Hello,

We rent robot welding and cutting cells to steel fabricators, by the week or the month. We need a floor-mounted six-axis robot arm for them, about 600 a year.

The arm must reach 1.44 m from its base axis to the wrist centre and carry 10 kg. Allow for a load centred 150 mm beyond the tool flange and 100 mm to one side. The first three axes must do at least 200°/s and the last three 430°/s. The base must turn at least 150° each way. The torch point should repeat within ±0.1 mm.

Our plinths have four M16 studs on a 280 mm square. Our cabinet stays as it is: six drives for 220 V servo motors, and two cables that end in keyed size 16B rectangular plugs. The tool side must take ISO 9409-1-40-4-M6 tooling. The usual tool is a 120 A plasma torch with a 35 mm barrel. Its lead is two 16 mm hoses and a thin pilot wire, and hirers must be able to change it without opening the arm.

Hirers are not gentle. Sooner or later someone drives one of the three main axes into its end of travel at full speed. That must cost us a few cheap parts, not a casting or a gearbox. The arm works in grinding dust and spatter, and our fitters change worn parts on site. Cranes move it often, so keep it under 180 kg with the torch fitted. Without its torch lead, the forearm must pass between frames 250 mm apart.

We aim at a works cost of €9,000, without cabinet and torch. We understand that you machine, fabricate sheet metal and assemble in house. You also have regular suppliers for castings, forgings, plastics, gears, heat treatment, electronics and finishing.

Regards,
Fleet purchasing

## Design

**What the load asks of each joint**

I start with the arm stretched out level. The shoulder sits 155 mm forward of the base axis, and the lower arm is 614 mm long. The roll axis lies 200 mm above the elbow, with the wrist centre 640 mm along it. That gives 155 + 614 + √(200² + 640²) = 1,440 mm.

I estimate the lower arm at 17 kg, the elbow at 22, the forearm at 11 and the wrist at 4. The shoulder then holds 9.81 × (17 × 0.31 + 22 × 0.70 + 11 × 1.13 + 4 × 1.33 + 10 × 1.54) ≈ 530 N m. The elbow holds about 193 N m by the same sum. With the load's centre 0.27 m from the bend axis, roll needs about 34 N m, bend 29 and the flange 10.

| Axis | At rest, N m | Reducer rated / peak, N m | Ratio | Motor needed / rated, N m |
|---|---|---|---|---|
| J2 | 530 | 600 / 1,500 | 121 | 4.4 / 8 |
| J3 | 193 | 245 / 612 | 121 | 1.6 / 3.2 |
| J4 | 34 | 39 / 98 | 50 | 0.68 / 1.27 |
| J5 | 29 | 34 / 74 | 80 | 0.36 / 0.64 |
| J6 | 10 | 15 / 27 | 46.7 | 0.21 / 0.64 |

Motor figures leave out friction. J1 carries no weight about its axis, only inertia, about 77 kg m² at full reach. Its 1,225 N m peak reaches 230°/s in 4.0 × 77 / 1,225 = 0.25 s.

Speed caps the ratios. J5 at 430°/s through 80:1 turns its motor at 5,733 rpm, and the limit is 6,000. A 100:1 unit would miss the target. J4's unit is a size larger, and greased strain-wave units of that size are usually limited to about 5,600 rpm. At 80:1 that would hold J4 to 420°/s, so it gets 50:1 and turns at 3,583 rpm. The price is a rating of 39 N m in place of 63.

A balancing spring could unload the shoulder, but 530 N m is inside the rating, so I leave it out. I could also drive the elbow by a linkage from a motor in the turret. That would save weight out on the arm, but it adds two links and four bearings and costs rearward travel. The elbow motor goes on the elbow. J1 to J3 get cycloidal reducers for their shock capacity; J4 to J6 get flat strain-wave units. All have their own output bearings, so no casting has to hold a joint's main bearing.

**Cables through a turning base**

A J1 motor on the axis would be simplest, but it would block the only quiet place for cables. I use a hollow reducer instead and stand the motor beside it, driving through 24 and 78 teeth. The loom is clamped below the reducer and again at the top of a mast. The 0.38 m between stays straight, so 170° twists it by 450° a metre. I specify torsion cable for 540.

The wrist motors could sit behind the elbow and drive through nested tubes. I put them crosswise in the forearm's root, where two belts replace the tubes. The price is that their leads must pass the roll axis, through a tube with a 21 mm bore. Half a metre of free lead takes 150° at 300° a metre. The leads part at a connector on the belt cover, so the roll belt can be changed.

The torch hoses are 32 mm side by side and won't enter that tube. A bore for them would push J4 up a size, and changing the lead would mean opening the arm. They run outside, tied to a bracket over the elbow.

J6 is driven by a belt, a cross shaft on the bend axis, mitre gears and a spur pair. The cross shaft passes through J5, so the controller must correct J6 for every J5 move.

**Crashes that cost a pin**

Hard stops with rubber alone would send the force into the castings. I let soft steel yield instead. The turning arm carries ½ × 77 × 4.0² ≈ 620 J, and I allow 730 J with the motor's rotor. A 24 mm S355 pin under the turret meets a rib in the base at ±171.5° and bends. At a mean flow stress of 455 MPa its moment is 455 × 24³/6 = 1,050 N m, so 730 J takes 0.70 rad, or 40°. The shoulder has steel cups that fold at an estimated 37 kN: 37 kN × 13 mm = 480 J. The elbow has two pins with 14 mm necks. Each neck resists with 455 × 14³/6 ≈ 208 N m, so the load side's ½ × 14 × 4.0² ≈ 110 J bends it by 31°. The lug overlaps the pin by 13 mm; whether it still holds with the rotor's energy added has to be worked out. Polyurethane takes the slow bumps on J2 and J3.

**Making 600 a year at the price**

Base and turret are ductile iron, sand cast. They don't load the shoulder, and both take J1's stop force. The links beyond the shoulder are A356 sand castings. Die casting would give thinner walls, but its tools are hard to recover on 600 sets of large cored shapes. Milling from solid wastes most of the block. Sand casting asks for draft, for walls of about 7 mm in iron and 4 to 8 mm in aluminium, and for raised pads where the cutter goes.

The lower arm is a closed box, about 137 × 64 mm outside and 121 × 48 inside at mid-length. Even the full shoulder peak gives only 1,500 N m × 69 mm / 6.5 × 10⁶ mm⁴ ≈ 16 MPa there, a tenth of the yield strength if the casting is heat treated to T6. Steel rings spread the carrier screws' load on its aluminium hubs.

Most flat covers and plates are laser cut, which needs no tools. The two cheek covers are cast because they must bulge over the pulleys. Gears are hobbed and induction hardened. The cost aim decides against grinding their teeth, and I pay in backlash. J1's 0.18 mm is 0.18 / 78 / 32.5 rad, or 0.25 minutes of arc, which at full reach is 0.10 mm of free play at the wrist centre and 0.14 mm at the torch's tip, 0.48 m further out.

Motors, reducers, belts, pulleys, mitre gears, bearings and seals are bought.

**Building and mending it**

The J1 reducer goes into the turret, the turret onto the base, and the loom in after it. Then come the shoulder drive and lower arm. The elbow is built on a bench with its two drives and bolted on. The forearm follows, then the wrist motors, the wrist in its fork, belts, covers and tool.

Only the motors' pulleys have flanges. Slacken a motor plate and the belt slides off the driven pulley. A hatch in the forearm's belly reaches the wrist motors' plugs. For the crane, two M12 eyes on the turret and a sling round the lower arm hold the arm folded.

**Check against the brief**

The model that follows still lacks three changes called for here: stops that yield further, a way out for J1's pin and a looser fit for J3's. All three hold up its release.

- Reach: met, 1,440 mm.
- 10 kg at the stated offset: met at rest by estimated masses on every axis; J2, J4 and J5 are the tightest, at about 88 %, 87 % and 85 % of rating. The mean load of a working cycle, which sets the reducers' life, is not worked out yet. The tilting load on the reducers' output bearings is still to be checked with the suppliers.
- Speed: met on motor speed; the slowest are J2 at 200°/s, or 4,033 of 5,000 rpm, and J4 and J5 at 430°/s. J4's reducer then turns at 3,583 rpm, well inside its usual limit.
- Base turn: met for the arm itself, ±170° for the 150 asked. Whether the torch lead has slack enough for the whole turn is to be tested; if not, it must be longer.
- Repeatability: to be tested. There are no encoders on the outputs, so the free play is not corrected. J1's gears alone allow ±0.07 mm at the torch's tip, and the reducers' lost motion, to be had from the suppliers, adds to it. If the total passes ±0.1, the joints that add most to it need encoders on their outputs.
- Studs and plugs: met in size, with 18 mm holes on a 280 mm square and two 16B housings. Whether your plugs fit their 40 and 72 contacts, pin for pin, I must ask you. Drives: met in number and voltage; whether yours give the current needed, up to 25 A at peak, is to be checked. Tool flange: met. The reducer's screws need 62 mm, which would keep out tools that fit over the standard's 50 mm rim. So the front 6 mm are turned down to 50, and the screws are sunk behind them, through notches in the rim.
- Torch and lead: met; the lead stays outside. With it fitted, J4 and J6 must be set to less than their full range; how much less is to be measured.
- Crash: the stops are to be tested, as their forces are only calculated. That the castings' lugs and bosses outlast them isn't shown, and needs its own sums. For the elbow's and the wrist's gearboxes the target is missed at full reach and load. Stopping the shoulder from 200°/s in the cup's 6° means 3.5² / (2 × 0.105) × 1.54 ≈ 90 m/s² at the load, and the 29 N m of weight at J5 grows to 29 × 90 / 9.81 ≈ 266 N m, over three times its peak rating. Each mass times its distances from shoulder and elbow adds up to 26 kg m², so J3 sees 58 rad/s² × 26 ≈ 1,500 N m against a peak of 612. As weight already takes 29 of J5's 74 N m, the shoulder's stops must yield over more than 6° × 266 / (74 − 29) ≈ 35°, which costs travel at both ends; the suppliers' separate limits for a rare crash may shorten that. J4's and J6's shares and the stops of J1 and J3 have to be worked out the same way. J4 to J6 have no mechanical stops, only the controller's limits.
- Dust and spatter: to be tested. Covers on machined rims are bedded in sealant or gaskets, but the turret is open at the top, so its cables and plugs must stand the dust, or it needs a lid.
- Worn parts on site: met for the belts and for J2's cups, each on one screw, by layout. Changing motors, reducers and leads is to be tried on the first arm. Missed for J1's stop pin: it is pressed in hard, and too long to come out unless the turret is lifted off the base. It needs a sliding fit and a screw to hold it, and the base needs a covered opening in its wall and a pocket in its deck, deep enough for a new pin to enter its bore and wide enough for a bent one to leave it. The pin is 102 mm long and has 75 mm between its bore and the deck, so the pocket must be over 27 mm deep; its width and the opening's have still to be worked out. Missed for J3's two stop pins as well: they are pressed into blind bores, with nothing to draw them out by. They too need a sliding fit, and a screw to hold each.
- Mass: met by estimate, 154 kg of 180 with torch.
- Forearm width: met, 220 mm of 250 over the covers.
- Cost: €9,000 not costed. Sand castings, laser-cut sheet and unground teeth serve it, but quotes must settle it before release.

Two more weak spots remain. Except for J4's, the reducers' mounting faces are estimates until I have the suppliers' drawings. The turret and the rim of the forearm's far cheek have heavy places that are hard to feed, so the first castings get sectioned there.

design.py (build123d, millimetres) builds the pieces and their assembly, and ends with product, the parts list, where each made piece names the folder of its shop programs. Its other words: bodies: what moves as one, the first standing still; joins: how the copies of a body hold; joints: a tree, each at 0 in the pose drawn; couples: gears, screws, belts and cables; cables: drawn only; order: each copy with the way it comes from, and how far; show: about six seconds of the product at work; stands: false if it is held, hung or bolted down; mounted: what a wall, door or bench holds; yearly: how many are made in a year; spec: the ratings, loads, sizes and flows of such a product; drives: what moves each axis; tools: tool points with their payload. Part 1 of 5:

FILE: design.py
"""Six-axis welding and cutting arm, 1.44 m reach, 10 kg payload, with a machine plasma torch.

Each link is drawn in a frame of its own: X forward, Y toward the motor side, Z up.
A casting's function takes the machining stock, and gives the finished faces when that is 0.
"""
import math
from functools import cache
from types import SimpleNamespace as Sizes

from build123d import *


# ---------------------------------------------------------------- axes and pose
SHOULDER_X, SHOULDER_Z = 155, 450
ARM_LENGTH = 614
ROLL_RISE = 200
FOREARM_LENGTH = 640
FLANGE_DROP = 100
SWING, LEAN, DIP, TOOL_TURN = 13, 31, 37, 20
J1_LIMIT, J2_LIMITS, J3_LIMITS = 170, (-90, 155), (-150, 85)  # the controller's ranges, from the arm upright and the forearm level

TURRET = Rot(0, 0, -90)
BASE = TURRET * Rot(0, 0, SWING)
ARM = TURRET * Pos(SHOULDER_X, 0, SHOULDER_Z) * Rot(0, LEAN, 0)
ELBOW = ARM * Pos(0, 0, ARM_LENGTH) * Rot(0, DIP - LEAN, 0) * Pos(0, 0, ROLL_RISE)
FOREARM = ELBOW
WRIST = FOREARM * Pos(FOREARM_LENGTH, 0, 0) * Rot(0, -DIP, 0)
TOOL = WRIST * Pos(0, 0, -FLANGE_DROP) * Rot(0, 0, TOOL_TURN - 90)

# ---------------------------------------------------------------- standards
PITCH = {3: 0.5, 4: 0.7, 5: 0.8, 6: 1, 8: 1.25, 10: 1.5, 12: 1.75, 16: 2}
CLEAR = {3: 3.4, 4: 4.5, 5: 5.5, 6: 6.6, 8: 9, 10: 11, 16: 18}
CAP_HEAD = {3: (5.5, 2.5), 4: (7, 3), 5: (8.5, 4), 6: (10, 5), 8: (13, 6), 10: (16, 8), 16: (24, 14)}  # ISO 4762: head, key
COUNTERBORE = {3: 6.5, 4: 8, 5: 10, 6: 11, 8: 15}
LEAD_IN = 0.5
SLIP = 0.04  # comes off a spigot's diameter
MILLED_PLAY = 0.02  # is added to a pilot bore over 100: the middle of H7
GRIP = 0.02  # of a bearing ring or dowel in aluminium; the smallest outer rings, and both of the roll bearing's, have half
PLUG_M, PLUG_PITCH, PLUG_THREAD = 8, 1, 11  # port for a DIN 906 taper plug
O_RING_CORD, O_RING_GROOVE = 2.5, (2, 3.4)  # depth and width: 20 % squeeze
O_RING_LEAD, O_RING_SLANT = 2.5, 30  # length and angle of the lead-in of a bore that an O-ring enters
KEYS = {8: (2, 1.2, 8), 10: (3, 1.8, 12), 14: (5, 3, 18), 35: (3, 1.8, 12)}  # shaft: width, seat depth and length of its DIN 6885 key; the hollow 35 takes a small one
ZERO_D, ZERO_L = 3, 6  # reamed holes on both sides of a joint, which a two-pin gauge enters only at that axis' zero
STOP_D, STOP_NECK_D, STOP_L, STOP_SUNK, STOP_BOSS_R = 20, 14, 69, 40, 20  # J3's end stops: a soft pin, whose neck bends in a crash and spares the castings
BUFFER_D, BUFFER_L = 20, 25  # a polyurethane sleeve on that neck takes a slow bump
SHEET_T, PANEL_T, BRACKET_T, PLATE_T = 3, 4, 4, 5
GASKET_T, GASKET_GAP = 1.5, 1.2  # free and squeezed
STAND = (Align.CENTER, Align.CENTER, Align.MIN)
HANG = (Align.CENTER, Align.CENTER, Align.MAX)

# ---------------------------------------------------------------- bought drives
FRAME_130 = dict(frame=130, flange=13, spigot=110, spigot_h=5, pcd=145, m=8, shaft=22, shaft_l=45, cap=84, cap_l=28, bell_l=13)
FRAME_60 = dict(frame=60, flange=7, spigot=50, spigot_h=3, pcd=70, m=5, shaft=14, shaft_l=30, cap=58, cap_l=24, bell_l=0)
# All are wound for 3000 rpm at their rated torque and current; rpm is the top speed
J1_MOTOR = Sizes(**FRAME_130, length=165, socket=34, watts=2000, torque=6.4, amps=10.7, rpm=5000, grams=7400)
J2_MOTOR = Sizes(**FRAME_130, length=193, socket=20, watts=2500, torque=8, amps=13.3, rpm=5000, grams=9200)
J3_MOTOR = Sizes(**FRAME_130, length=161, socket=20, watts=1000, torque=3.2, amps=5.3, rpm=5000, grams=6300)
J4_MOTOR = Sizes(**FRAME_60, length=115, watts=400, torque=1.27, amps=2.8, rpm=6000, grams=1700)
WRIST_MOTOR = Sizes(**FRAME_60, length=104, watts=200, torque=0.64, amps=1.6, rpm=6000, grams=1250)
KEY_W, KEY_TOP, KEY_FLOOR = 6, 13.5, 13.8  # DIN 6885 key on the 22 mm shafts
PINION_KEYWAY_W = KEY_W + 0.06
SHAFT_FLAT = 0.8  # depth of the flat under a set screw
SOCKET_M, SOCKET_L, PLUG_D, PLUG_H, PLUG_L = 20, 10, 25, 20, 26

# Reducers: the flange seats on z = 0, the body lies below it and the output face above; grams of case, output and input
# J4 is a stock size 25 hollow unit. The others have the ratings and outer diameters of their class, but their mounting faces are estimates; no teeth or rollers are drawn
J1_GEARBOX = Sizes(od=222, flange=20, pcd=204, n=8, m=10, body=182, rear=23, out=170, out_z=45, out_pcd=113, out_n=8, out_m=10, out_l=25,
                   sleeve=70, bore=50, tail=27, in_pcd=60, in_m=5, in_l=12.5, ratio=32.5, rated=490, peak=1225, grams=(3500, 9200, 1300))
J2_GEARBOX = Sizes(od=184, flange=18, pcd=167, n=16, m=8, body=150, rear=28, out=146, out_z=32, out_pcd=96, out_n=8, out_m=10, out_l=25,
                   sleeve=40, tail=48, ratio=121, rated=600, peak=1500, grams=(2500, 6000, 400))
J3_GEARBOX = Sizes(od=145, flange=16, pcd=133, n=12, m=6, body=118, rear=25, out=114, out_z=34, out_pcd=76, out_n=8, out_m=8, out_l=20,
                   sleeve=40, tail=48, ratio=121, rated=245, peak=612, grams=(1400, 2700, 400))
J4_GEARBOX = Sizes(od=115, flange=9, pcd=102, n=12, m=4, body=90, rear=27.5, nose=0, out=76, out_z=21, out_pcd=57, out_n=12, out_m=4, out_l=6,
                   sleeve=42, bore=29, tail=33.5, in_pcd=35.5, in_m=3, in_l=4.5, ratio=50, rated=39, peak=98, grams=(900, 600, 550))
J5_GEARBOX = Sizes(od=90, flange=7, pcd=82, n=8, m=3, body=66, rear=9, nose=72, out=70, out_z=33, out_pcd=62, out_n=16, out_m=3, out_l=7.5,
                   sleeve=10, bore=0, tail=30, in_pcd=0, ratio=80, rated=34, peak=74, grams=(450, 520, 80))
J6_GEARBOX = Sizes(od=90, flange=6, pcd=82, n=6, m=3, body=74, rear=10, nose=0, out=60, out_z=12, out_pcd=52, out_n=8, out_m=3, out_l=7.5,
                   sleeve=32, bore=16, tail=14, in_pcd=24, in_m=3, in_l=7.5, ratio=30, rated=15, peak=27, grams=(310, 190, 120))
MOTOR_SETBACK = 55  # from a cycloidal reducer's seat to its motor's flange
MOTOR_SEAL = (40, 62, 7)
TUBE_SEAL = (45, 62, 8)
CROSS_SEAL = (10, 17, 3)
SMALL_BEARING, CROSS_BEARING, EAR_BEARING, ROLL_BEARING, GEAR_BEARING = (8, 16, 5), (8, 22, 7), (30, 42, 7), (35, 47, 7), (75, 95, 10)
# A pilot centres each cycloidal carrier and its screws' friction bears the torque; one diamond pin, as thick as the screws, only clocks it
CARRIER_DOWEL_L, CARRIER_DOWEL_IN, DIAMOND_PLAY, DIAMOND_LAND, DIAMOND_TIP, DIAMOND_TAPER = 28, 12, 0.04, 2, 3, 1.6


# ---------------------------------------------------------------- helpers
def facing(x, y, z, way):
    """A place whose Z looks along "+X", "-Y" and so on."""
    axis = Vector(*[(way[1] == k) * (1 if way[0] == "+" else -1) for k in "XYZ"])
    return Plane((x, y, z), (0, 1, 0) if way[1] == "X" else (1, 0, 0), axis).location


def ring(pcd, count, start=0, z=0):
    return [Rot(0, 0, start + 360 * k / count) * Pos(pcd / 2, 0, z) for k in range(count)]


def on(place, spots):
    return [place * spot for spot in spots]


def side(y):
    """The XZ plane at y; it extrudes toward -Y."""
    return Plane.XZ.offset(-y)


def outline(circles, grow=0):
    """The face round circles (x, y, r), taken anticlockwise; a negative r is a hollow corner."""
    runs = []
    for (x0, y0, r0), (x1, y1, r1) in zip(circles, circles[1:] + circles[:1]):
        turn = math.atan2(y1 - y0, x1 - x0) - math.acos((r0 - r1) / math.hypot(x1 - x0, y1 - y0))
        out = Vector(math.cos(turn), math.sin(turn))
        runs.append((Vector(x0, y0) + out * (r0 + grow), Vector(x1, y1) + out * (r1 + grow)))
    edges = []
    for (a, b), (c, _) in zip(runs, runs[1:] + runs[:1]):
        edges += [Edge.make_line(a, b), Edge.make_tangent_arc(b, b - a, c)]
    return Face(Wire(edges))


def arc(x, y, way, r):
    """The circle of an outline that passes (x, y), where it faces that way."""
    return x - r * math.cos(math.radians(way)), y - r * math.sin(math.radians(way)), r


def oblong(x0, x1, y0, y1, r):
    return [(x1 - r, y0 + r, r), (x1 - r, y1 - r, r), (x0 + r, y1 - r, r), (x0 + r, y0 + r, r)]


def half_section(points):
    """The face of (radius, z) points, ready to revolve about Z."""
    return Face(Wire.make_polygon([(r, 0, z) for r, z in dict.fromkeys(points)]))


def turned(points):
    return Solid.revolve(half_section(points), 360, Axis.Z)


def barrel(d, z0, z1, edge=0):
    """The half section of a plain round, with its edges broken."""
    if not edge:
        return [(0, z0), (d / 2, z0), (d / 2, z1), (0, z1)]
    return [(0, z0), (d / 2 - edge, z0), (d / 2, z0 + edge), (d / 2, z1 - edge), (d / 2 - edge, z1), (0, z1)]


def pad(d, height, flare, stock):
    """A cast pad whose finished face is on z = 0."""
    return turned([(0, stock), (d / 2, stock), (d / 2, 0), (d / 2 + flare, -height), (0, -height)])


def drilled(d, depth):
    Cylinder(d / 2, depth, align=HANG, mode=Mode.SUBTRACT)


def tapped(m, depth):
    """A blind thread, with its core drilled two pitches deeper."""
    core, floor = (m - PITCH[m]) / 2, -depth - 2 * PITCH[m]
    add(turned([(0, 0), (m / 2, 0), (m / 2, -depth), (core, -depth), (core, floor), (0, floor)]), mode=Mode.SUBTRACT)


def counterbored(m, sunk, depth):
    head, shank = COUNTERBORE[m] / 2, CLEAR[m] / 2
    add(turned([(0, 0), (head, 0), (head, -sunk), (shank, -sunk), (shank, -depth), (0, -depth)]), mode=Mode.SUBTRACT)


def seat_size(d):
    return d + MILLED_PLAY * (d > 100)


def seat(d, depth):
    """A bore with a lead-in."""
    r = seat_size(d) / 2
    add(turned([(0, 0), (r + LEAD_IN, 0), (r, -LEAD_IN), (r, -depth), (0, -depth)]), mode=Mode.SUBTRACT)


def o_ring_mouth():
    return O_RING_LEAD * math.tan(math.radians(O_RING_SLANT))


def sealed_seat(d, depth):
    """A bore that an O-ring is pushed into."""
    r = seat_size(d) / 2
    add(turned([(0, 0), (r + o_ring_mouth(), 0), (r, -O_RING_LEAD), (r, -depth), (0, -depth)]), mode=Mode.SUBTRACT)


def reamed(d, depth):
    """A blind reamed hole, drilled 1 deeper."""
    drilled(d, depth)
    drilled(round(d - 0.2, 1), depth + 1)


def key_top(shaft):
    width, sunk, _ = KEYS[shaft]
    return shaft / 2 - sunk + width


def key_seat(shaft, z):
    """The floor of a key's seat on +X, with its middle at z."""
    return Plane((shaft / 2 - KEYS[shaft][1], 0, z), (0, 0, 1), (1, 0, 0)).location


def make_key(shaft):
    width, _, length = KEYS[shaft]
    with BuildPart() as key:
        with BuildSketch():
            SlotOverall(length, width)
        extrude(amount=width)
    return key.part


def hub_keyway(shaft, length):
    Box(key_top(shaft) + 0.2, KEYS[shaft][0] + SLIP / 2, length, align=(Align.MIN, Align.CENTER, Align.MIN), mode=Mode.SUBTRACT)


def grease_port(depth):
    drilled(PLUG_M, min(depth, PLUG_THREAD))
    drilled(PLUG_M - PLUG_PITCH, depth)


def face_groove(bore, on_spigot):
    """The diameter and depth of the recess for an O-ring that seals a flat face: with room to spread round a spigot, or a little tight where there is none."""
    return bore + 2 * O_RING_CORD + (1.4 if on_spigot else -0.4), O_RING_GROOVE[0]


def rim(part, axis, end):
    """The edges round the lowest (0) or highest (-1) flat face along an axis."""
    return part.faces().filter_by(axis).sort_by(axis)[end].outer_wire().edges()


def motor_holes(motor, z=0):
    return ring(motor.pcd, 4, 45, z)


def case_holes(box, z=0):
    return ring(box.pcd, box.n, 180 / box.n if box.n % 4 == 0 else 0, z)


def output_holes(box, z=0):
    return ring(box.out_pcd, box.out_n, 180 / box.out_n, z)


def dowel_hole(box, z=0):
    return Pos(box.out_pcd / 2, 0, z)


def radial(way, r, z):
    """A place that looks away from the Z axis."""
    return Rot(0, 0, way) * facing(r, 0, z, "+X")


# ---------------------------------------------------------------- base
IRON_WALL = 7
FOOT_H, BASE_H, BASE_R, BASE_REAR = 25, 160, 169, -252
FOOT_PLAN = oblong(-256, 173, -173, 173, 26)
BASE_PLAN = [(0, 0, BASE_R), (-139, 138, -26), (-177, 149, 12), (-245, 149, 12), (-245, -149, 12), (-177, -149, 12), (-139, -138, -26)]
ANCHORS = [Pos(x, y, FOOT_H - 2) for x in (140, -140) for y in (140, -140)]
ANCHOR_FACE, ANCHOR_H = 32, 50
J1_SEAT_Z = 113
J1_OUTPUT_Z = J1_SEAT_Z - J1_GEARBOX.out_z
DECK_Z, DECK_T, DECK_PAD_Z, DECK_PAD_D, PILOT_H = 56, 9, 50, 140, 3
J1_TUBE_BORE, J1_TUBE_FLANGE, J1_TUBE_FLANGE_T, J1_TUBE_TOP = 39, 70, 4, 186
BASE_WINDOW = oblong(-105, 105, -42, 42, 12)
BASE_PANEL = facing(BASE_REAR, 0, 88, "-X")
PANEL_HOLES = [Pos(x, y) for x in (-116, 0, 116) for y in (-51, 51)]
BASE_DRAFT, BASE_FIXTURE_HOLES = 1.2, ring(270, 4, 45, DECK_Z + DECK_T)  # these are plugged after machining
DRAIN_D, BASE_DRAIN_L, BASE_DRAINS = 8, 14, [radial(way, BASE_R - 1, DECK_Z + DECK_T + 4.5) for way in (240, 300)]  # lead out through the far wall
OUTLET_WAY, OUTLET_R, OUTLET_Z, OUTLET_D, OUTLET_O_RING = 270, 76, 60, 6, 7  # J1's old grease leaves through the carrier and a rib in the deck
J1_OUTLET, J1_OUTLET_L, OUTLET_MOUTH = radial(OUTLET_WAY, BASE_R - 1, OUTLET_Z), BASE_R - OUTLET_R, Rot(0, 0, OUTLET_WAY) * Pos(OUTLET_R, 0, J1_OUTPUT_Z)
J1_STOP_R, J1_STOP_Z, J1_PIN_D, J1_PIN_SUNK, J1_PIN_OUT, KNOCK_OUT_D = 135, 140, 24, 34, 68, 8
STOP_RIB_R, STOP_RIB_T, STOP_RIB_TOP, STOP_SILL_W, STOP_SILL_TOP = 116, 16, 90, 60, 69
FLOOR_Z, FLOOR_T, FLOOR_SPOT_D = 5, 4, 28  # the plate that shuts the cellar
FLOOR_HOLES = [Rot(0, 0, way) * Pos(150, 0) for way in (0, 90, 270)] + [Pos(-231, y) * Rot(0, 0, 180) for y in (120, -120)]
FLOOR_PLAN = [(0, 0, 159), (-131, 96, -3), (-174, 96, -3), (-185, 141, 8), (-232, 141, 8), (-232, -141, 8), (-185, -141, 8), (-174, -96, -3), (-131, -96, -3)]
BASE_EARTH_SEAT = Rot(0, 0, 225) * facing(60, 0, DECK_PAD_Z, "-Z")
GAUGE_WAY, GAUGE_R, GAUGE_FLAT_H = -15, 164.5, 14  # the seat of J1's zeroing gauge; two screws keep its threads clean
GAUGE_HOLES = [radial(GAUGE_WAY, GAUGE_R, BASE_H - GAUGE_FLAT_H / 2) * Pos(x, 0) for x in (-11, 11)]


def outlet_rib():
    return J1_OUTLET * Pos(0, 0, -4) * turned(barrel(18, OUTLET_R - BASE_R - 4, 0, 3))


def base_body(stock=0):
    with BuildPart() as body:
        extrude(Pos(0, 0, -stock) * outline(FOOT_PLAN), FOOT_H + stock, taper=2)
        fillet(rim(body.part, Axis.Z, -1), 2)
        extrude(Pos(0, 0, -stock) * outline(BASE_PLAN), BASE_H + stock, taper=BASE_DRAFT)
        fillet(rim(body.part, Axis.Z, -1), 3)
        if not stock:
            split(bisect_by=Plane.YZ.offset(BASE_REAR))
    return body.part


def base_cellar(stock=0):
    """The cable room under the deck, and the connector box behind it"""
    with BuildPart() as room:
        with Locations((0, 0, -10)):
            Cylinder(BASE_R - IRON_WALL - 1, DECK_Z + 10, align=STAND)
        extrude(Pos(0, 0, -10) * outline(oblong(-200, -100, -95, 95, 10)), DECK_Z + 10)
        extrude(Pos(0, 0, -10) * outline(oblong(BASE_REAR + 10, -175, -151, 151, 8)), BASE_H - IRON_WALL + 10)
        fillet(rim(room.part, Axis.Z, -1), 4)
        with BuildSketch(Plane.XY.offset(DECK_Z - 5)):
            add(outline(oblong(-200, -110, -100, 100, 10)))
            Circle(BASE_R - 3, mode=Mode.SUBTRACT)
        extrude(amount=BASE_H - IRON_WALL - DECK_Z + 1)
        add(facing(0, 0, DECK_PAD_Z, "-Z") * pad(DECK_PAD_D, DECK_Z + 1 - DECK_PAD_Z, 6, stock), mode=Mode.SUBTRACT)
        extrude(BASE_PANEL * Pos(0, 0, -14) * outline(BASE_WINDOW), 26)
        add(outlet_rib(), mode=Mode.SUBTRACT)
        for hole in FLOOR_HOLES:
            extrude(Pos(0, 0, FLOOR_Z - 3) * hole * outline([(0, 0, 7), (14, 0, 7)]), 20, mode=Mode.SUBTRACT)
    return room.part


def base_tub(stock=0):
    """The room round the J1 reducer"""
    floor, top, r, wall = DECK_Z + DECK_T, J1_OUTPUT_Z + PILOT_H, J1_GEARBOX.out / 2 + 7, BASE_R - IRON_WALL - 3
    with BuildPart() as room:
        revolve(half_section([(0, top + stock), (r, top + stock), (r, top), (r + 5, floor), (wall - 5, floor), (wall, floor + 5), (wall, BASE_H + 10), (0, BASE_H + 10)]), Axis.Z)
        add(outlet_rib(), mode=Mode.SUBTRACT)
        for width, nose, height in ((STOP_RIB_T, STOP_RIB_R, STOP_RIB_TOP), (STOP_SILL_W, STOP_RIB_R - 8, STOP_SILL_TOP)):
            extrude(Pos(0, 0, floor - 1) * outline(oblong(-BASE_R - 10, -nose, -width / 2, width / 2, 6)), height - floor + 1, mode=Mode.SUBTRACT)
    return room.part


def make_base():
    with BuildPart() as base:
        add(base_body())
        add([base_cellar(), base_tub()], mode=Mode.SUBTRACT)
        with Locations((0, 0, J1_OUTPUT_Z + PILOT_H)):
            seat(J1_GEARBOX.out, PILOT_H)
        with Locations((0, 0, J1_OUTPUT_Z)):
            seat(J1_TUBE_FLANGE, J1_TUBE_FLANGE_T)
            drilled(J1_GEARBOX.bore, 30)
        with Locations(*output_holes(J1_GEARBOX, J1_OUTPUT_Z)):
            drilled(CLEAR[J1_GEARBOX.out_m], 30)
        with Locations(dowel_hole(J1_GEARBOX, J1_OUTPUT_Z)):
            drilled(J1_GEARBOX.out_m - GRIP, 30)
        with Locations(*BASE_FIXTURE_HOLES):
            grease_port(DECK_T)
        with Locations(*BASE_DRAINS):
            drilled(DRAIN_D, BASE_DRAIN_L)
        with Locations(J1_OUTLET):
            grease_port(J1_OUTLET_L)
        with Locations(OUTLET_MOUTH):
            drilled(*face_groove(OUTLET_O_RING, False))
            drilled(OUTLET_D, J1_OUTPUT_Z - OUTLET_Z)
        with Locations(*[hole * facing(0, 0, FLOOR_Z, "-Z") for hole in FLOOR_HOLES]):
            Cylinder(FLOOR_SPOT_D / 2, FLOOR_Z, align=STAND, mode=Mode.SUBTRACT)
            tapped(4, 10)
        with Locations(BASE_EARTH_SEAT):
            tapped(5, 11)
        with Locations(radial(GAUGE_WAY, GAUGE_R, BASE_H)):
            Box(70, 2 * GAUGE_FLAT_H, 5, align=STAND, mode=Mode.SUBTRACT)
        with Locations(*GAUGE_HOLES):
            drilled(5, IRON_WALL)
        with Locations(*ANCHORS):
            Cylinder(ANCHOR_FACE / 2, 5, align=STAND, mode=Mode.SUBTRACT)
            drilled(CLEAR[16], FOOT_H)
        with Locations(*on(BASE_PANEL, PANEL_HOLES)):
            drilled(5, 11)
    return base.part


# ---------------------------------------------------------------- turret
TURRET_Z, TURRET_FLOOR, TAIL_Z, HAUNCH_Z, HAUNCH_R = 163, 170, 295, 322, 20
TURRET_WAYS = (0, 14, 34, 60, 90, 115, 140, 180, 220, 270, 300, 321, 335, 347)
TURRET_ROWS = {  # height: the wall's radius toward each of those ways; the valley between haunch and cowl leaves the lower arm room to overrun
    TURRET_Z: (177, 176, 176, 176, 176, 192, 210, 213, 203, 190, 188, 176, 177, 178),
    220: (183, 179, 177, 176, 176, 192, 210, 213, 203, 191, 190, 163, 175, 185),
    277: (200, 190, 181, 177, 176, 192, 210, 213, 202, 189, 187, 155, 181, 205),
    334: (223, 209, 188, 178, 176, 192, 210, 213, 196, 164, 158, 147, 194, 230),
    391: (243, 231, 197, 180, 176, 192, 210, 213, 190, 140, 130, 145, 208, 248),
    448: (252, 240, 202, 181, 176, 192, 210, 213, 188, 135, 125, 143, 214, 256)}
COWL_RIM = [(-17, 441), (22, 411), (66, 373), (106, 341), (140, 317), (168, 300), (200, TAIL_Z + 2)]
J2_BOSS_R, J2_SEAT_Y, TOWER_REAR, TOWER_WEB = 98, -72, 36, 12
J2_MOTOR_Y = J2_SEAT_Y + MOTOR_SETBACK
J2_SEAT = facing(SHOULDER_X, J2_SEAT_Y, SHOULDER_Z, "-Y")
J2_MOTOR_FACE = facing(SHOULDER_X, J2_MOTOR_Y, SHOULDER_Z, "+Y")
J1_MODULE, J1_PINION_TEETH, J1_GEAR_TEETH = 2, 24, 78
J1_MOTOR_WAY, J1_MOTOR_Z = 200, 188
J1_MOTOR_OFFSET = J1_MODULE * (J1_PINION_TEETH + J1_GEAR_TEETH) / 2
J1_MOTOR_FACE = Rot(0, 0, J1_MOTOR_WAY) * Pos(J1_MOTOR_OFFSET, 0, J1_MOTOR_Z)
J1_SEAT = Rot(0, 0, J1_MOTOR_WAY) * facing(0, 0, J1_SEAT_Z, "-Z")
J1_SEAT_R, GEAR_ROOM_R, GEAR_ROOM_TOP, PINION_ROOM_D = 114, 86, 164, 60
PAD_Y, PAD_XS, PAD_ZS, PAD_FLARE = 183, (31, -62), (195, 259), 25  # lifting-bracket pads
TURRET_FAR_Y, STUB_L = -208, 62  # the far lug and the conduit's port end in one plane, on which the turret lies to be machined
STUB = facing(102, TURRET_FAR_Y + STUB_L, 226, "-Y")
TURRET_PORT = facing(30, TURRET_FAR_Y, 256, "-Y")
CONDUIT_D, CONDUIT_BORE, GLAND_PCD = 32, 36, 52
# The arm is lifted folded, on a three-leg sling: one leg in each eye, and the third round the top of the lower arm
EYE_BOLTS = [Pos(-62, y, TAIL_Z + 3) for y in (152, -152)]
EYE_LUG, EYE_LUG_H, EYE_GUSSET_H = [(0, 0, 16), (30, -24, 4), (30, 24, 4)], 30, 45  # runs out into the wall
DECK_POSTS = [Pos(x, y, TAIL_Z + 3) for x, y in ((-190, 60), (-152, 128))]
COLLAR_TOP, MAST_SEAT, MAST_SUNK, HARNESS_D, HARNESS_L = 204, 54, 20, J1_GEARBOX.bore, 12  # the collar holds the cable mast
GEAR_BEARING_Z, GEAR_BEARING_SEAT, GEAR_BOSS_R = 160, GEAR_BEARING[1] + SLIP / 2, 54  # carries the centre gear's upper end
TUBE_SEAL_Z = GEAR_BEARING_Z + GEAR_BEARING[2] + 1
J1_FILLER, J1_VENT = Pos(0, 62, 180), Pos(60, 25, 172)  # grease ports
J2_FILLER, J2_FILLER_L = facing(SHOULDER_X - J2_BOSS_R, J2_SEAT_Y + J2_GEARBOX.rear + 3, SHOULDER_Z, "-X"), 38
TURRET_GREASE_PORTS = [(J1_FILLER, 17), (J1_VENT, 9), (J2_FILLER, J2_FILLER_L)]
TOOLING_HOLES = [facing(x, J2_SEAT_Y + 2 + TOWER_WEB, z, "+Y") for x, z in ((72, 336), (72, 376), (98, 350), (126, 336))]  # in the tower's web
TURRET_DRAINS = [Rot(0, 0, way) * Pos(140, 0, TURRET_FLOOR) for way in (30, 110, 275)]
ARM_LUG_X, LUG_HOLE_R, LUG_HOLE_D = (-48, -20), 122, 6  # J2 is zeroed by a pin through both lugs, with the arm 19 degrees forward
TURRET_LUG_HOLE = Pos(SHOULDER_X, 0, SHOULDER_Z) * Rot(0, 2, 0) * facing(0, J2_MOTOR_Y - 12, LUG_HOLE_R, "+Y")
J1_ZERO = radial(GAUGE_WAY, 179, TURRET_FLOOR + 4)
J1_STOP = facing(J1_STOP_R, 0, J1_STOP_Z, "-Z")
J1_STOP_BOSS, J1_STOP_BOSS_H = [(-1, -12, 20), (-1, 12, 20), (-36, 24, 6), (-36, -24, 6)], 44  # runs into the gear case
# J2's stops: 1 degree past each end of the range the arm's lug meets a soft steel cup on an anvil. The cup folds at about 37 kN, so that it takes
# the 480 J of full speed, reach and load in 13 mm, or 6 degrees, and is then renewed
J2_STOP_R, J2_STOP_Y, CUP_D, CUP_BORE, CUP_L, CUP_FLOOR, CUP_CAP_T = 125, -87, 25, 21, 34, 4, 2
ANVIL_SHAPE, ANVIL_Y, ANVIL_W = [(5, -12, 3), (46, -22, 6), (66, 8, 6), (5, 12, 3)], -83, 34
ANVILS = [Pos(SHOULDER_X, 0, SHOULDER_Z) * Rot(0, limit + way, 0) * Plane((x + way * (CUP_L + CUP_CAP_T), 0, J2_STOP_R), (way, 0, 0), (0, -way, 0)).location
          for limit, x, way in zip(J2_LIMITS, ARM_LUG_X, (-1, 1))]
J2_STOPS = [Pos(0, J2_STOP_Y, 0) * anvil * facing(0, 0, 0, "-X") for anvil in ANVILS]


def turret_wall(inset=0):
    """The turret's flowing wall, as a solid."""
    rows = []
    for z, radii in TURRET_ROWS.items():
        points = [Vector(r, 0, z).rotate(Axis.Z, way) for way, r in zip(TURRET_WAYS, radii)]
        before, after = points[-1:] + points[:-1], points[1:] + points[:1]
        ways = [((p - a) / (p - a).length ** 2 + (b - p) / (b - p).length ** 2).normalized() for a, p, b in zip(before, points, after)]
        points = [p + way.rotate(Axis.Z, 90) * inset for p, way in zip(points, ways)]
        spans = zip(points, points[1:] + points[:1], ways, ways[1:] + ways[:1])
        rows.append(Wire([Edge.make_bezier(a, a + u * (b - a).length / 2.95, b - v * (b - a).length / 2.95, b) for a, b, u, v in spans]))
    return Solid.make_loft(rows)


def turret_body(inset=0):
    """Beyond the tower's web, the wall rolls over into a haunch under the lower arm."""
    wall, web = turret_wall(inset), side(J2_SEAT_Y + 2)
    with BuildPart() as body:
        add(wall)
        split(bisect_by=Plane.XY.offset(HAUNCH_Z - inset), keep=Keep.BOTTOM)
        fillet(rim(body.part, Axis.Z, -1), HAUNCH_R - inset)
        split(bisect_by=web)
        add(wall.split(web, Keep.BOTTOM))
    return body.part


def motor_room(body, rear, stock):
    """The cored steps between a cycloidal reducer's seat and its motor, below that seat."""
    r, neck = body / 2 - stock, MOTOR_SEAL[0] / 2 + 3 - stock
    return turned([(0, 8), (r, 8), (r, -rear - 1 + stock), (body / 2 - 8, -rear - 1 + stock), (body / 2 - 8, -rear - 1), (body / 2 - 12, -rear - 7),
                   (neck, -rear - 7), (neck, -MOTOR_SETBACK - 8), (0, -MOTOR_SETBACK - 8)])


def motor_seats(reducer_seat, motor_face, box, motor):
    """Bores and threads for a cycloidal reducer on one side of a boss and its motor on the other."""
    with Locations(reducer_seat):
        sealed_seat(box.body, box.rear + 1)
    with Locations(*on(reducer_seat, case_holes(box))):
        tapped(box.m, 20)
    with Locations(motor_face):
        seat(motor.spigot, motor.spigot_h + 1)
    with Locations(motor_face * Pos(0, 0, -motor.spigot_h - 1)):
        seat(MOTOR_SEAL[1], MOTOR_SEAL[2])
    with Locations(*on(motor_face, motor_holes(motor))):
        tapped(motor.m, 20)


def turret_casting(stock=0):
    with BuildPart() as room:
        add(turret_body(IRON_WALL + 0.5))
        split(bisect_by=Plane.XY.offset(TURRET_FLOOR))
        with Locations((TOWER_REAR - 20, J2_SEAT_Y + 2, TURRET_Z)):  # the tower's web
            Box(300, TOWER_WEB, 300, align=Align.MIN, mode=Mode.SUBTRACT)
    with BuildPart() as turret:
        add(turret_body())
        add(room.part, mode=Mode.SUBTRACT)
        with BuildSketch(Plane.YZ):  # sweeping rim
            with BuildLine():
                Spline(*COWL_RIM)
                Polyline(COWL_RIM[-1], (200, 480), (J2_SEAT_Y, 480), (J2_SEAT_Y, COWL_RIM[0][1]), COWL_RIM[0])
            make_face()
        extrude(amount=300, both=True, mode=Mode.SUBTRACT)
        with BuildSketch(Plane.XZ):  # low tail
            Polygon((-250, TAIL_Z), (TOWER_REAR - 8, TAIL_Z), (TOWER_REAR + 32, 480), (-250, 480), align=None)
        extrude(amount=250, both=True, mode=Mode.SUBTRACT)
        with BuildSketch(side(J2_MOTOR_Y - 4)):  # rib behind the tower
            Polygon((TOWER_REAR, TURRET_FLOOR - 3), (TOWER_REAR + 9, TURRET_FLOOR - 3), (TOWER_REAR + 9, 300), (TOWER_REAR + 40, 440), (TOWER_REAR + 31, 440), (TOWER_REAR, 300), align=None)
        extrude(amount=MOTOR_SETBACK - 10)
        with BuildPart(mode=Mode.PRIVATE) as boss:
            with Locations(J2_SEAT * Pos(0, 0, -1.5)):
                Cylinder(J2_BOSS_R, MOTOR_SETBACK - 3.5, align=HANG)
            fillet(rim(boss.part, Axis.Y, 0), 4)
            fillet(rim(boss.part, Axis.Y, -1), 10)
        add(boss.part)
        with Locations(J2_SEAT * Pos(0, 0, stock)):
            Cylinder(J2_GEARBOX.od / 2, 6 + stock, align=HANG)
        extrude(J2_MOTOR_FACE * Pos(0, 0, stock) * outline(oblong(-65, 65, -65, 65, 14)), -5 - stock)
        with BuildPart(mode=Mode.PRIVATE) as lug:  # lug on the boss
            extrude(side(J2_MOTOR_Y - 12) * outline(oblong(SHOULDER_X - 8, SHOULDER_X + 18, SHOULDER_Z + 80, SHOULDER_Z + 134, 5)), 24)
            fillet(rim(lug.part, Axis.Y, 0) + rim(lug.part, Axis.Y, -1), 3)
        add(lug.part)
        with BuildPart(mode=Mode.PRIVATE) as stub:  # lug on the far side
            extrude(STUB * outline(oblong(-18, 18, -23, 23, 14)), STUB_L, taper=2)
            fillet(rim(stub.part, Axis.Y, 0), 8)
        add(stub.part)
        with Locations(TURRET_PORT * Pos(0, 0, stock)):
            Cylinder(GLAND_PCD / 2 + 7, 32 + stock, align=HANG)
        with Locations(TURRET_PORT * Pos(0, 0, 10)):
            drilled(CONDUIT_BORE, 52)
        with BuildPart(mode=Mode.PRIVATE) as strip:  # lifting pads, which flare into the wall
            extrude(side(PAD_Y) * outline([(0, PAD_ZS[0] - 4, 12), (0, PAD_ZS[1] + 4, 12)]), 18, taper=-PAD_FLARE)
            fillet(rim(strip.part, Axis.Y, -1), 4)
        with Locations(*[(x, 0) for x in PAD_XS]):
            add(strip.part)
        with BuildPart(mode=Mode.PRIVATE) as bosses:  # lugs of both eyes
            for eye in EYE_BOLTS:
                top = eye * Pos(0, 0, -4) * Rot(0, 0, math.degrees(math.atan2(eye.position.Y, eye.position.X)))
                extrude(top * outline(EYE_LUG), -EYE_LUG_H)
                loft([top * Pos(0, 0, -EYE_LUG_H) * outline(EYE_LUG), top * Pos(24, 0, -EYE_LUG_H - EYE_GUSSET_H) * outline([(0, 0, 4), (8, -10, 2), (8, 10, 2)])])
            add(turret_wall(3), mode=Mode.INTERSECT)
        add(bosses.part)
        for anvil, stop in zip(ANVILS, J2_STOPS):
            extrude(Pos(0, ANVIL_Y, 0) * anvil * outline(ANVIL_SHAPE), ANVIL_W / 2, both=True)
            with Locations(stop * Pos(0, 0, stock)):
                Cylinder(CUP_D / 2, 4 + stock, align=HANG)
        extrude(J1_STOP * outline(J1_STOP_BOSS), -J1_STOP_BOSS_H)
        for post in EYE_BOLTS + DECK_POSTS:
            with Locations(post * Pos(0, 0, stock)):
                add(turned([(0, 0), (15, 0), (15, -28 - stock), (9, -36 - stock), (0, -36 - stock)]))
        # gear case of J1
        add(turned([(0, J1_SEAT_Z - stock), (J1_SEAT_R, J1_SEAT_Z - stock), (J1_SEAT_R, 141), (97, 148), (97, 160), (102, 165), (102, 172),
                    (58, 172), (55, 179), (39, 179), (35, 184), (34, COLLAR_TOP), (0, COLLAR_TOP)]))
        with Locations(J1_MOTOR_FACE * Pos(0, 0, -20)):
            Cylinder(PINION_ROOM_D / 2 + IRON_WALL, 47, align=HANG)
        extrude(J1_MOTOR_FACE * Pos(0, 0, stock) * outline(oblong(-64, 64, -64, 64, 13)), -21 - stock)
        with Locations(J1_FILLER * Pos(0, 0, stock)):
            Cylinder(11, 10 + stock, align=HANG)
        bore, floor, neck = J1_GEARBOX.body / 2 - stock, J1_SEAT_Z + J1_GEARBOX.rear + 1 - stock, HARNESS_D / 2 - stock
        boss, relief = GEAR_BEARING_Z - stock, GEAR_BEARING[1] / 2 - 2.5 - stock
        add(turned([(0, 100), (bore, 100), (bore, floor), (GEAR_ROOM_R, floor), (GEAR_ROOM_R, GEAR_ROOM_TOP), (GEAR_BOSS_R + 2, GEAR_ROOM_TOP), (GEAR_BOSS_R, GEAR_BEARING_Z), (GEAR_BOSS_R, boss),
                    (relief, boss), (relief, TUBE_SEAL_Z - stock), (neck, TUBE_SEAL_Z - stock), (neck, COLLAR_TOP + 5), (0, COLLAR_TOP + 5)]), mode=Mode.SUBTRACT)
        with Locations(J1_MOTOR_FACE * Pos(0, 0, 5)):
            drilled(PINION_ROOM_D, 65)
        with Locations(J2_SEAT):
            add(motor_room(J2_GEARBOX.body, J2_GEARBOX.rear, stock), mode=Mode.SUBTRACT)
    return turret.part


def make_turret():
    with BuildPart() as turret:
        add(turret_casting())
        motor_seats(J2_SEAT, J2_MOTOR_FACE, J2_GEARBOX, J2_MOTOR)
        with Locations(J1_SEAT):
            sealed_seat(J1_GEARBOX.body, J1_GEARBOX.rear + 1)
        with Locations(*on(J1_SEAT, case_holes(J1_GEARBOX))):
            tapped(J1_GEARBOX.m, 18)
        with Locations(facing(0, 0, GEAR_BEARING_Z, "-Z")):
            seat(GEAR_BEARING_SEAT, GEAR_BEARING[2])
        with Locations(facing(0, 0, TUBE_SEAL_Z, "-Z")):
            seat(TUBE_SEAL[1], TUBE_SEAL[2])
        with Locations(J1_MOTOR_FACE):
            drilled(*face_groove(J1_MOTOR.spigot, True))
        with Locations(J1_MOTOR_FACE * Pos(0, 0, -O_RING_GROOVE[0])):
            seat(J1_MOTOR.spigot, J1_MOTOR.spigot_h + 1 - O_RING_GROOVE[0])
        with Locations(*on(J1_MOTOR_FACE, motor_holes(J1_MOTOR))):
            tapped(J1_MOTOR.m, 16)
        for port, depth in TURRET_GREASE_PORTS:
            with Locations(port):
                grease_port(depth)
        with Locations(*TURRET_DRAINS):
            drilled(DRAIN_D, TURRET_FLOOR - TURRET_Z)
        with Locations(*TOOLING_HOLES):
            drilled(DRAIN_D, TOWER_WEB)
        with Locations(*[facing(x, PAD_Y, z, "+Y") for x in PAD_XS for z in PAD_ZS]):
            tapped(8, 11)
        with Locations(*on(TURRET_PORT, ring(GLAND_PCD, 4, 45))):
            tapped(4, 10)
        with Locations(*EYE_BOLTS):
            tapped(12, 24)
        with Locations((0, 0, COLLAR_TOP)):
            seat(MAST_SEAT, MAST_SUNK)
        with Locations(J1_STOP):
            reamed(J1_PIN_D, J1_PIN_SUNK)
            drilled(KNOCK_OUT_D, J1_STOP_BOSS_H)
        with Locations(*J2_STOPS):
            tapped(6, 14)
        with Locations(TURRET_LUG_HOLE):
            drilled(LUG_HOLE_D, 24)
        with Locations(J1_ZERO):
            drilled(ZERO_D, ZERO_L)
        with Locations(*DECK_POSTS):
            tapped(6, 12)
    return turret.part


# ---------------------------------------------------------------- lower arm
ARM_NEAR_Y, ARM_PARTING_Y, ARM_FAR_Y, ARM_DRAFT = -104, -136, -168, 2
ARM_HUB_Y = J2_SEAT_Y - J2_GEARBOX.out_z + PILOT_H
ARM_SHAPE = [(0, 0, 93), arc(77, 95, 0, -150), arc(86, 265, 0, 700), arc(57, 510, 7, -110), (0, ARM_LENGTH, 77), arc(-53, 345, 180, -900)]
ARM_HUBS = [Sizes(z=0, box=J2_GEARBOX, face=176, mouth=124, cover=152), Sizes(z=ARM_LENGTH, box=J3_GEARBOX, face=144, mouth=100, cover=128)]
ARM_WALL, ARM_WEB_Y, ARM_COVER_Y, DISH_D, DISH_H, HUB_O_RING = 8, -120, -170, 24, 3, 39
ARM_LUG, LUG_END_Y = oblong(*ARM_LUG_X, 98, 148, 5), -74
ARM_LUG_HOLE, ARM_LUG_HOLE_L = Rot(0, -17, 0) * facing(0, LUG_END_Y, LUG_HOLE_R, "+Y"), 15
J3_LUG_WAY, J3_LUG_W, J3_LUG_END_Y, J3_STOP_R = 6, 32, -84, 95  # the lug that J3's buffers meet hangs below the upper hub
J3_LUG_PLACE = Pos(0, 0, ARM_LENGTH) * Rot(0, J3_LUG_WAY, 0)
J3_ZERO_WAY = -50
ARM_ZERO = Pos(0, 0, ARM_LENGTH) * Rot(0, J3_ZERO_WAY, 0) * Pos(0, -116, 77)
LOAD_RING_T, LOAD_RING_W = 5, 2.2  # steel rings spread the carrier screws' load on the aluminium; the width is in screw diameters
ARM_CLAMPS = [facing(-22, ARM_COVER_Y, z, "-Y") for z in (250, 440)]
ARM_EARTH_SEAT = facing(14, ARM_COVER_Y, 440, "-Y")
ARM_BOSSES, ARM_BOSS_D = [*ARM_CLAMPS, ARM_EARTH_SEAT], 24


def arm_body(stock=0):
    with BuildPart() as body:
        extrude(side(ARM_PARTING_Y) * outline(ARM_SHAPE), ARM_PARTING_Y - ARM_FAR_Y, both=True, taper=ARM_DRAFT)
        fillet(rim(body.part, Axis.Y, 0), 14)
        fillet(rim(body.part, Axis.Y, -1), 7)
        for hub in ARM_HUBS:
            with Locations(facing(0, ARM_HUB_Y + stock, hub.z, "+Y")):
                Cone(hub.face / 2 - 3.5, hub.face / 2 - 4, 10, align=HANG)
            with Locations(facing(0, ARM_COVER_Y - stock, hub.z, "-Y")):
                Cone(hub.cover / 2 + 0.5, hub.cover / 2, 12, align=HANG)
            with Locations(facing(0, ARM_HUB_Y - PILOT_H - DISH_H, hub.z, "+Y")):
                Cone(DISH_D / 2, DISH_D / 2 + 1, 12, align=STAND, mode=Mode.SUBTRACT)
        with Locations(*on(Pos(0, -stock, 0), ARM_BOSSES)):
            Cone(ARM_BOSS_D / 2 + 0.5, ARM_BOSS_D / 2, 14, align=HANG)
        j3_lug = oblong(-J3_LUG_W / 2, J3_LUG_W / 2, -J3_STOP_R - 14, 14 - J3_STOP_R, 4)
        for place, shape, end in ((Pos(), ARM_LUG, LUG_END_Y), (J3_LUG_PLACE, j3_lug, J3_LUG_END_Y)):  # stop lugs, blended into the arm
            with BuildPart(mode=Mode.PRIVATE) as lug:
                extrude(place * (side(ARM_NEAR_Y - 10) * outline(shape, 1)), ARM_NEAR_Y - 10 - end, taper=ARM_DRAFT)
                fillet(rim(lug.part, Axis.Y, -1), 3)
                extrude(place * (side(ARM_NEAR_Y - 0.5) * outline(shape, 4.2)), -4, taper=45)
            add(lug.part)
    return body.part


def arm_room(stock=0):
    """The hollow of the arm, open through both hubs"""
    with BuildPart() as room:
        extrude(side(ARM_PARTING_Y) * outline(ARM_SHAPE, -ARM_WALL - 0.5), ARM_PARTING_Y - ARM_FAR_Y - ARM_WALL, both=True)
        fillet(rim(room.part, Axis.Y, 0) + rim(room.part, Axis.Y, -1), 8)
        for hub in ARM_HUBS:
            add(facing(0, ARM_WEB_Y, hub.z, "-Y") * pad(hub.mouth - 6, 15, 6, stock), mode=Mode.SUBTRACT)
            with Locations(facing(0, ARM_WEB_Y + DISH_H, hub.z, "-Y")):
                Cylinder(DISH_D / 2, 12, align=STAND)
            with Locations(facing(0, ARM_FAR_Y + 11, hub.z, "+Y")):
                Cylinder(hub.cover / 2, 10, align=HANG, mode=Mode.SUBTRACT)
            with Locations(facing(0, ARM_PARTING_Y, hub.z, "-Y")):
                Cylinder(hub.mouth / 2, 44, align=STAND)
        with Locations(*on(Pos(0, 14, 0), ARM_BOSSES)):
            Cylinder(ARM_BOSS_D / 2, 12, align=STAND, mode=Mode.SUBTRACT)
        for place, x, z in ((Pos(), ARM_LUG_X[1] + 15, J2_STOP_R), (J3_LUG_PLACE, J3_LUG_W / 2 + 12, -J3_STOP_R)):  # a web backs each stop lug
            extrude(place * (side(ARM_NEAR_Y) * outline([(x, z, ARM_WALL / 2), (-100, z, ARM_WALL / 2)])), ARM_NEAR_Y - ARM_FAR_Y, mode=Mode.SUBTRACT)
    return room.part


def hub_cover_holes(hub, z=0):
    return ring((hub.mouth + hub.cover) / 2, 4, 45, z)


def make_lower_arm():
    with BuildPart() as arm:
        add(arm_body())
        add(arm_room(), mode=Mode.SUBTRACT)
        for hub in ARM_HUBS:
            with Locations(facing(0, ARM_HUB_Y, hub.z, "+Y")):
                seat(hub.box.out, PILOT_H)
                drilled(PLUG_M, 25)  # grease outlet
            with Locations(facing(0, ARM_HUB_Y - PILOT_H, hub.z, "+Y")):
                drilled(*face_groove(HUB_O_RING, False))
            with Locations(*on(facing(0, ARM_WEB_Y, hub.z, "-Y"), output_holes(hub.box))):
                drilled(CLEAR[hub.box.out_m], 25)
            with Locations(facing(0, ARM_WEB_Y, hub.z, "-Y") * dowel_hole(hub.box)):
                drilled(hub.box.out_m - GRIP, 25)
            with Locations(*on(facing(0, ARM_COVER_Y, hub.z, "-Y"), hub_cover_holes(hub))):
                tapped(4, 9)
        with Locations(*ARM_CLAMPS):
            tapped(6, 9)
        with Locations(ARM_EARTH_SEAT):
            tapped(5, 10)
        with Locations(ARM_LUG_HOLE):
            drilled(LUG_HOLE_D, ARM_LUG_HOLE_L)
        with Locations(ARM_ZERO):
            drilled(ZERO_D, ZERO_L)
    return arm.part


# ---------------------------------------------------------------- elbow
ALLOY_WALL = 6
BARREL_R, BARREL_FRONT, J4_SEAT_X, J4_RECESS_D = 72, 266, 247, 118
CASE_REAR, CASE_FLOOR, CASE_FRONT, CASE_BLEND = 95, 126, 134, 12
J4_CENTRES = 129
CASE_SHAPE = [(0, 0, 77), arc(80, -62, -81, -300), (J4_CENTRES, 0, 58), arc(80, 62, 81, -300)]
CASE_ROOM = [(10, 0, 49.5), (J4_CENTRES, 0, 49.5)]  # its floor and wall are milled
CASE_HOLES = [(y, hand * z) for y, z in ((-44, 44), (62, 56), (J4_CENTRES + 38, 38)) for hand in (1, -1)]
NECK_SHAPE = [(0, -ROLL_RISE, 89), (228, -52, 26), (128, -32, 26), (60, -62, -40)]
NECK_NEAR_Y, NECK_FAR_Y, MOTOR_POCKET_R = 40, -68, 93
J3_SEAT_Y = ARM_HUB_Y - PILOT_H + J3_GEARBOX.out_z

J3_MOTOR_Y = J3_SEAT_Y + MOTOR_SETBACK
J3_SEAT = facing(0, J3_SEAT_Y, -ROLL_RISE, "-Y")
J3_MOTOR_FACE = facing(0, J3_MOTOR_Y, -ROLL_RISE, "+Y")
POCKET_TIPS, TIP_RELIEF_R = [J3_MOTOR_FACE * Rot(0, 0, way) * Pos(MOTOR_POCKET_R, 0, -2) for way in (26, -79)], 14
J4_SEAT = facing(J4_SEAT_X, 0, 0, "+X")
J4_MOTOR_FACE = facing(CASE_FLOOR, J4_CENTRES, 0, "-X") * Rot(0, 0, 180)
PORT_X, PORT_Z, FAR_PORT_RISE = 120, -142, 15  # the far port lies higher, so that its conduit clears the lower arm
NEAR_PORT, FAR_PORT = facing(PORT_X, NECK_NEAR_Y + 2, PORT_Z, "+Y"), facing(PORT_X, J3_SEAT_Y, PORT_Z + FAR_PORT_RISE, "-Y")
J3_FILLER, J3_FILLER_L = facing(-NECK_SHAPE[0][2], J3_SEAT_Y + J3_GEARBOX.rear + 3, -ROLL_RISE, "-X"), 45  # grease port
J3_STOPS = [Pos(0, 0, -ROLL_RISE) * Rot(0, J3_LUG_WAY - limit - way, 0) * facing(way * (J3_LUG_W + BUFFER_D + 1) / 2, NECK_FAR_Y, -J3_STOP_R, "-Y")
            for limit, way in zip(J3_LIMITS, (-1, 1))]  # the lower arm's lug meets them 1 degree past each end of the range
ELBOW_ZEROS = [Pos(0, 0, -ROLL_RISE) * Rot(0, J3_ZERO_WAY, 0) * Pos(0, -54, NECK_SHAPE[0][2]), facing(BARREL_FRONT - 7, 0, -BARREL_R, "-Z")]  # of J3 and J4
J4_KEY_PORT, J4_KEY_PORT_L = facing(117, -CASE_SHAPE[0][2], 0, "-Y"), 40  # lets a driver reach the J4 pulley's set screw
RETAINER_HOLES = ring(56, 2, 90)  # two screws and washers hold the roll bearing's outer ring
SADDLE_Z, SADDLE_X, SADDLE_PLAN = 93, 156, oblong(106, 206, -63, 63, 12)
BRACKET_HOLES = [Pos(SADDLE_X + x, y) for x in (-35, 35) for y in (-50, 50)]
MOTOR_WINDOW, WINDOW_DEPTH = oblong(-32.5, 32.5, -31.5, 31.5, 6), 15  # milled
SLOT_X, SLOT_Y, PAD_R, PAD_H = 38.5, 13, 5.5, 2
PLATE_SLOTS = [Pos(x, y) for x in (-SLOT_X, SLOT_X) for y in (-SLOT_Y, SLOT_Y)]
J4_PLATE_SLOTS = [Pos(x, y) for x in (-SLOT_Y, SLOT_Y) for y in (-SLOT_X, SLOT_X)]


def motor_window(face, stock):
    """The window that a 60 frame motor passes through."""
    extrude(face * Pos(0, 0, 5) * outline(MOTOR_WINDOW, -stock), -5 - WINDOW_DEPTH, mode=Mode.SUBTRACT)


def motor_bay(face, stock):
    """Two pads for a motor plate, and the window between them."""
    for x in (-SLOT_X, SLOT_X):
        extrude(face * Pos(0, 0, stock) * outline([(x, -SLOT_Y, PAD_R), (x, SLOT_Y, PAD_R)]), -PAD_H - 1 - stock)
    motor_window(face, stock)


def elbow_casting(stock=0):
    along = facing(0, 0, 0, "+X")
    with BuildPart() as room:
        extrude(side(NECK_NEAR_Y - ALLOY_WALL) * outline(NECK_SHAPE, -ALLOY_WALL), NECK_NEAR_Y - NECK_FAR_Y - 2 * ALLOY_WALL)
        fillet(rim(room.part, Axis.Y, -1), 18)
        fillet(rim(room.part, Axis.Y, 0), 8)
        with Locations(J3_SEAT):
            Cylinder(MOTOR_POCKET_R + ALLOY_WALL, 300, mode=Mode.SUBTRACT)
        with Locations(along):
            Cylinder(BARREL_R + 1, 600, mode=Mode.SUBTRACT)
        with Locations(NEAR_PORT, FAR_PORT):
            Cylinder(GLAND_PCD / 2 + 6, 14, align=HANG, mode=Mode.SUBTRACT)
    with BuildPart() as elbow:
        extrude(side(NECK_NEAR_Y) * outline(NECK_SHAPE), NECK_NEAR_Y - NECK_FAR_Y)
        fillet(rim(elbow.part, Axis.Y, -1), 24)
        fillet(rim(elbow.part, Axis.Y, 0), 10)
        with Locations(J3_MOTOR_FACE * Pos(0, 0, -2)):
            add(turned([(0, 0), (MOTOR_POCKET_R - 3, 0), (MOTOR_POCKET_R, 3), (MOTOR_POCKET_R + 1, 70), (0, 70)]), mode=Mode.SUBTRACT)
        with Locations(*POCKET_TIPS):  # blunts the two ends of the pocket's wall
            Cylinder(TIP_RELIEF_R, 70, align=STAND, mode=Mode.SUBTRACT)
        with Locations(J3_MOTOR_FACE * Pos(0, 0, stock)):
            Cylinder(84, 6 + stock, align=HANG)
        with Locations(J3_SEAT * Pos(0, 0, stock)):
            Cylinder(J3_GEARBOX.od / 2 + 2, 6 + stock, align=HANG)
        with Locations(NEAR_PORT * Pos(0, 0, stock), FAR_PORT * Pos(0, 0, stock)):
            Cylinder(GLAND_PCD / 2 + 6, 10 + stock, align=HANG)
        with BuildPart(mode=Mode.PRIVATE) as case:  # belt case of J4, blended into the barrel
            extrude(Plane.YZ.offset(CASE_REAR - stock) * outline(CASE_SHAPE), CASE_FRONT - CASE_REAR + stock)
            fillet(rim(case.part, Axis.X, -1), 6)
            with Locations(along):
                add(turned([(0, CASE_FLOOR), (BARREL_R + 2, CASE_FLOOR), (BARREL_R, 150), (BARREL_R, BARREL_FRONT - 2), (BARREL_R - 2, BARREL_FRONT), (0, BARREL_FRONT)]))
            fillet(case.edges(Select.NEW), CASE_BLEND)
        add(case.part)
        loft([Pos(0, 0, 22) * outline(SADDLE_PLAN, 4), Pos(0, 0, SADDLE_Z - 3) * outline(SADDLE_PLAN)])  # saddle for the lead bracket
        extrude(Pos(0, 0, SADDLE_Z - 3) * outline(SADDLE_PLAN), 3 + stock)
        add(room.part, mode=Mode.SUBTRACT)
        extrude(J3_STOPS[0] * outline([(0, 0, STOP_BOSS_R), (0, 32, STOP_BOSS_R + 8)]), -STOP_SUNK - 7)
        extrude(J3_STOPS[1] * Pos(0, 0, -3) * outline([(0, 0, STOP_BOSS_R), (-27, -3, 3)]), -STOP_SUNK - 4)  # this boss fills the corner of the hollow
        with Locations(NEAR_PORT * Pos(0, 0, 10), FAR_PORT * Pos(0, 0, 10)):
            drilled(CONDUIT_BORE, 40)
        with Locations(J3_SEAT):
            add(motor_room(J3_GEARBOX.body, J3_GEARBOX.rear, stock), mode=Mode.SUBTRACT)
        extrude(Plane.YZ.offset(CASE_REAR - 10) * outline(CASE_ROOM, -stock), CASE_FLOOR - CASE_REAR + 10 - stock, mode=Mode.SUBTRACT)
        motor_window(J4_MOTOR_FACE, stock)
        neck, inside, bore, recess = ROLL_BEARING[1] / 2 - 2 - stock, BARREL_R - ALLOY_WALL - 1, J4_GEARBOX.body / 2 - stock, J4_RECESS_D / 2 - stock
        with Locations(along):
            add(turned([(0, CASE_REAR), (neck, CASE_REAR), (neck, 138), (inside - 5, 138), (inside, 143), (inside, 222), (bore + stock, 230), (bore, 230), (bore, J4_SEAT_X + stock),
                        (recess, J4_SEAT_X + stock), (recess, BARREL_FRONT + 1), (0, BARREL_FRONT + 1)]), mode=Mode.SUBTRACT)
    return elbow.part


def make_elbow_housing():
    with BuildPart() as elbow:
        add(elbow_casting())
        motor_seats(J3_SEAT, J3_MOTOR_FACE, J3_GEARBOX, J3_MOTOR)
        with Locations(J3_FILLER):
            grease_port(J3_FILLER_L)
        with Locations(J4_KEY_PORT):
            grease_port(J4_KEY_PORT_L)
        with Locations(*J3_STOPS):
            reamed(STOP_D, STOP_SUNK)
        with Locations(*ELBOW_ZEROS):
            drilled(ZERO_D, ZERO_L)
        with Locations(*on(facing(CASE_FLOOR, 0, 0, "-X"), RETAINER_HOLES)):
            tapped(4, 9)
        with Locations(J4_SEAT):
            seat(J4_GEARBOX.body, 5)
        with Locations(*on(J4_SEAT, case_holes(J4_GEARBOX))):
            tapped(J4_GEARBOX.m, 13)
        with Locations(facing(CASE_FLOOR, 0, 0, "-X")):
            seat(ROLL_BEARING[1] - GRIP / 2, ROLL_BEARING[2])
        with Locations(*on(J4_MOTOR_FACE, J4_PLATE_SLOTS)):
            drilled(4, 10)
        with Locations(*[facing(CASE_REAR, y, z, "-X") for y, z in CASE_HOLES]):
            tapped(4, 10)
        with Locations(*on(NEAR_PORT, ring(GLAND_PCD, 4, 45)), *on(FAR_PORT, ring(GLAND_PCD, 4, 45))):
            tapped(4, 10)
        with Locations(*on(Pos(0, 0, SADDLE_Z), BRACKET_HOLES)):
            tapped(8, 17)
    return elbow.part


# ---------------------------------------------------------------- forearm
ROOT_X = J4_SEAT_X + J4_GEARBOX.out_z
CHEEK_R, CHEEK_Y, CHEEK_CROWN, CHEEK_RIM = 57, 92, 4, 10.5
CHEEK_SHAPE = [(FOREARM_LENGTH, 0, CHEEK_R), arc(385, 106, 90, 200), (308, 84, 22), (290, 68, 17), (293, 16, 20), (313, 4, 17), arc(390, 13, 270, -100)]
FORK_FAR_Y, FORK_NEAR_Y, CROTCH_X = -59, 74, 438
FORK_Y, FORK_R = (FORK_NEAR_Y + FORK_FAR_Y) / 2, (FORK_NEAR_Y - FORK_FAR_Y) / 2
FORK_GAP = [(800, FORK_Y, FORK_R), (CROTCH_X + FORK_R, FORK_Y, FORK_R)]
J5_SEAT_Y, CARTRIDGE_SEAT_Y, CARTRIDGE_D, TIP_SEAT_D = -68, 82, 72, 90
MOTOR_Y, MOTOR_Z = 74, 58
COVER_HOLES = [(316, 100.5), (426, 96), (522, 76.5), (608, 59), (579.5, -35), (486, -6), (390, 18.5), (308, -6.5)]
NOSE_HOLES = [(683.5, -27.5)]
ROOT_WEB_X, ROOT_HUB_D, PASSAGE_D, J4_TUBE_D, J4_TUBE_SEAT = 283, 88, 78, 25, 24
SPOT_D, SPOT_H = 16, 2  # seats of the root's screws
BELT_PITCH, BELT_W = 3, 9


def belt_centres(teeth, first, second):
    """The centre distance at which a toothed belt lies taut on two pulleys."""
    spare, step = BELT_PITCH * (teeth - (first + second) / 2), BELT_PITCH * (first - second) / (2 * math.pi)
    return (spare + math.sqrt(spare ** 2 - 8 * step ** 2)) / 4


J4_BELT, J5_BELT, J6_BELT = (146, 60, 60), (202, 36, 36), (237, 24, 36)  # teeth of belt, driven pulley and motor pulley
J5_MOTOR_X, J6_MOTOR_X = (FOREARM_LENGTH - math.sqrt(belt_centres(*belt) ** 2 - MOTOR_Z ** 2) for belt in (J5_BELT, J6_BELT))
J5_MOTOR_FACE = facing(J5_MOTOR_X, -MOTOR_Y, MOTOR_Z, "-Y")
J6_MOTOR_FACE = facing(J6_MOTOR_X, MOTOR_Y, MOTOR_Z, "+Y") * Rot(0, 0, 180)
J5_SEAT = facing(FOREARM_LENGTH, J5_SEAT_Y, 0, "-Y")
CARTRIDGE_SEAT = facing(FOREARM_LENGTH, CARTRIDGE_SEAT_Y, 0, "+Y")
CARTRIDGE_HOLES = ring(81, 4, 45)
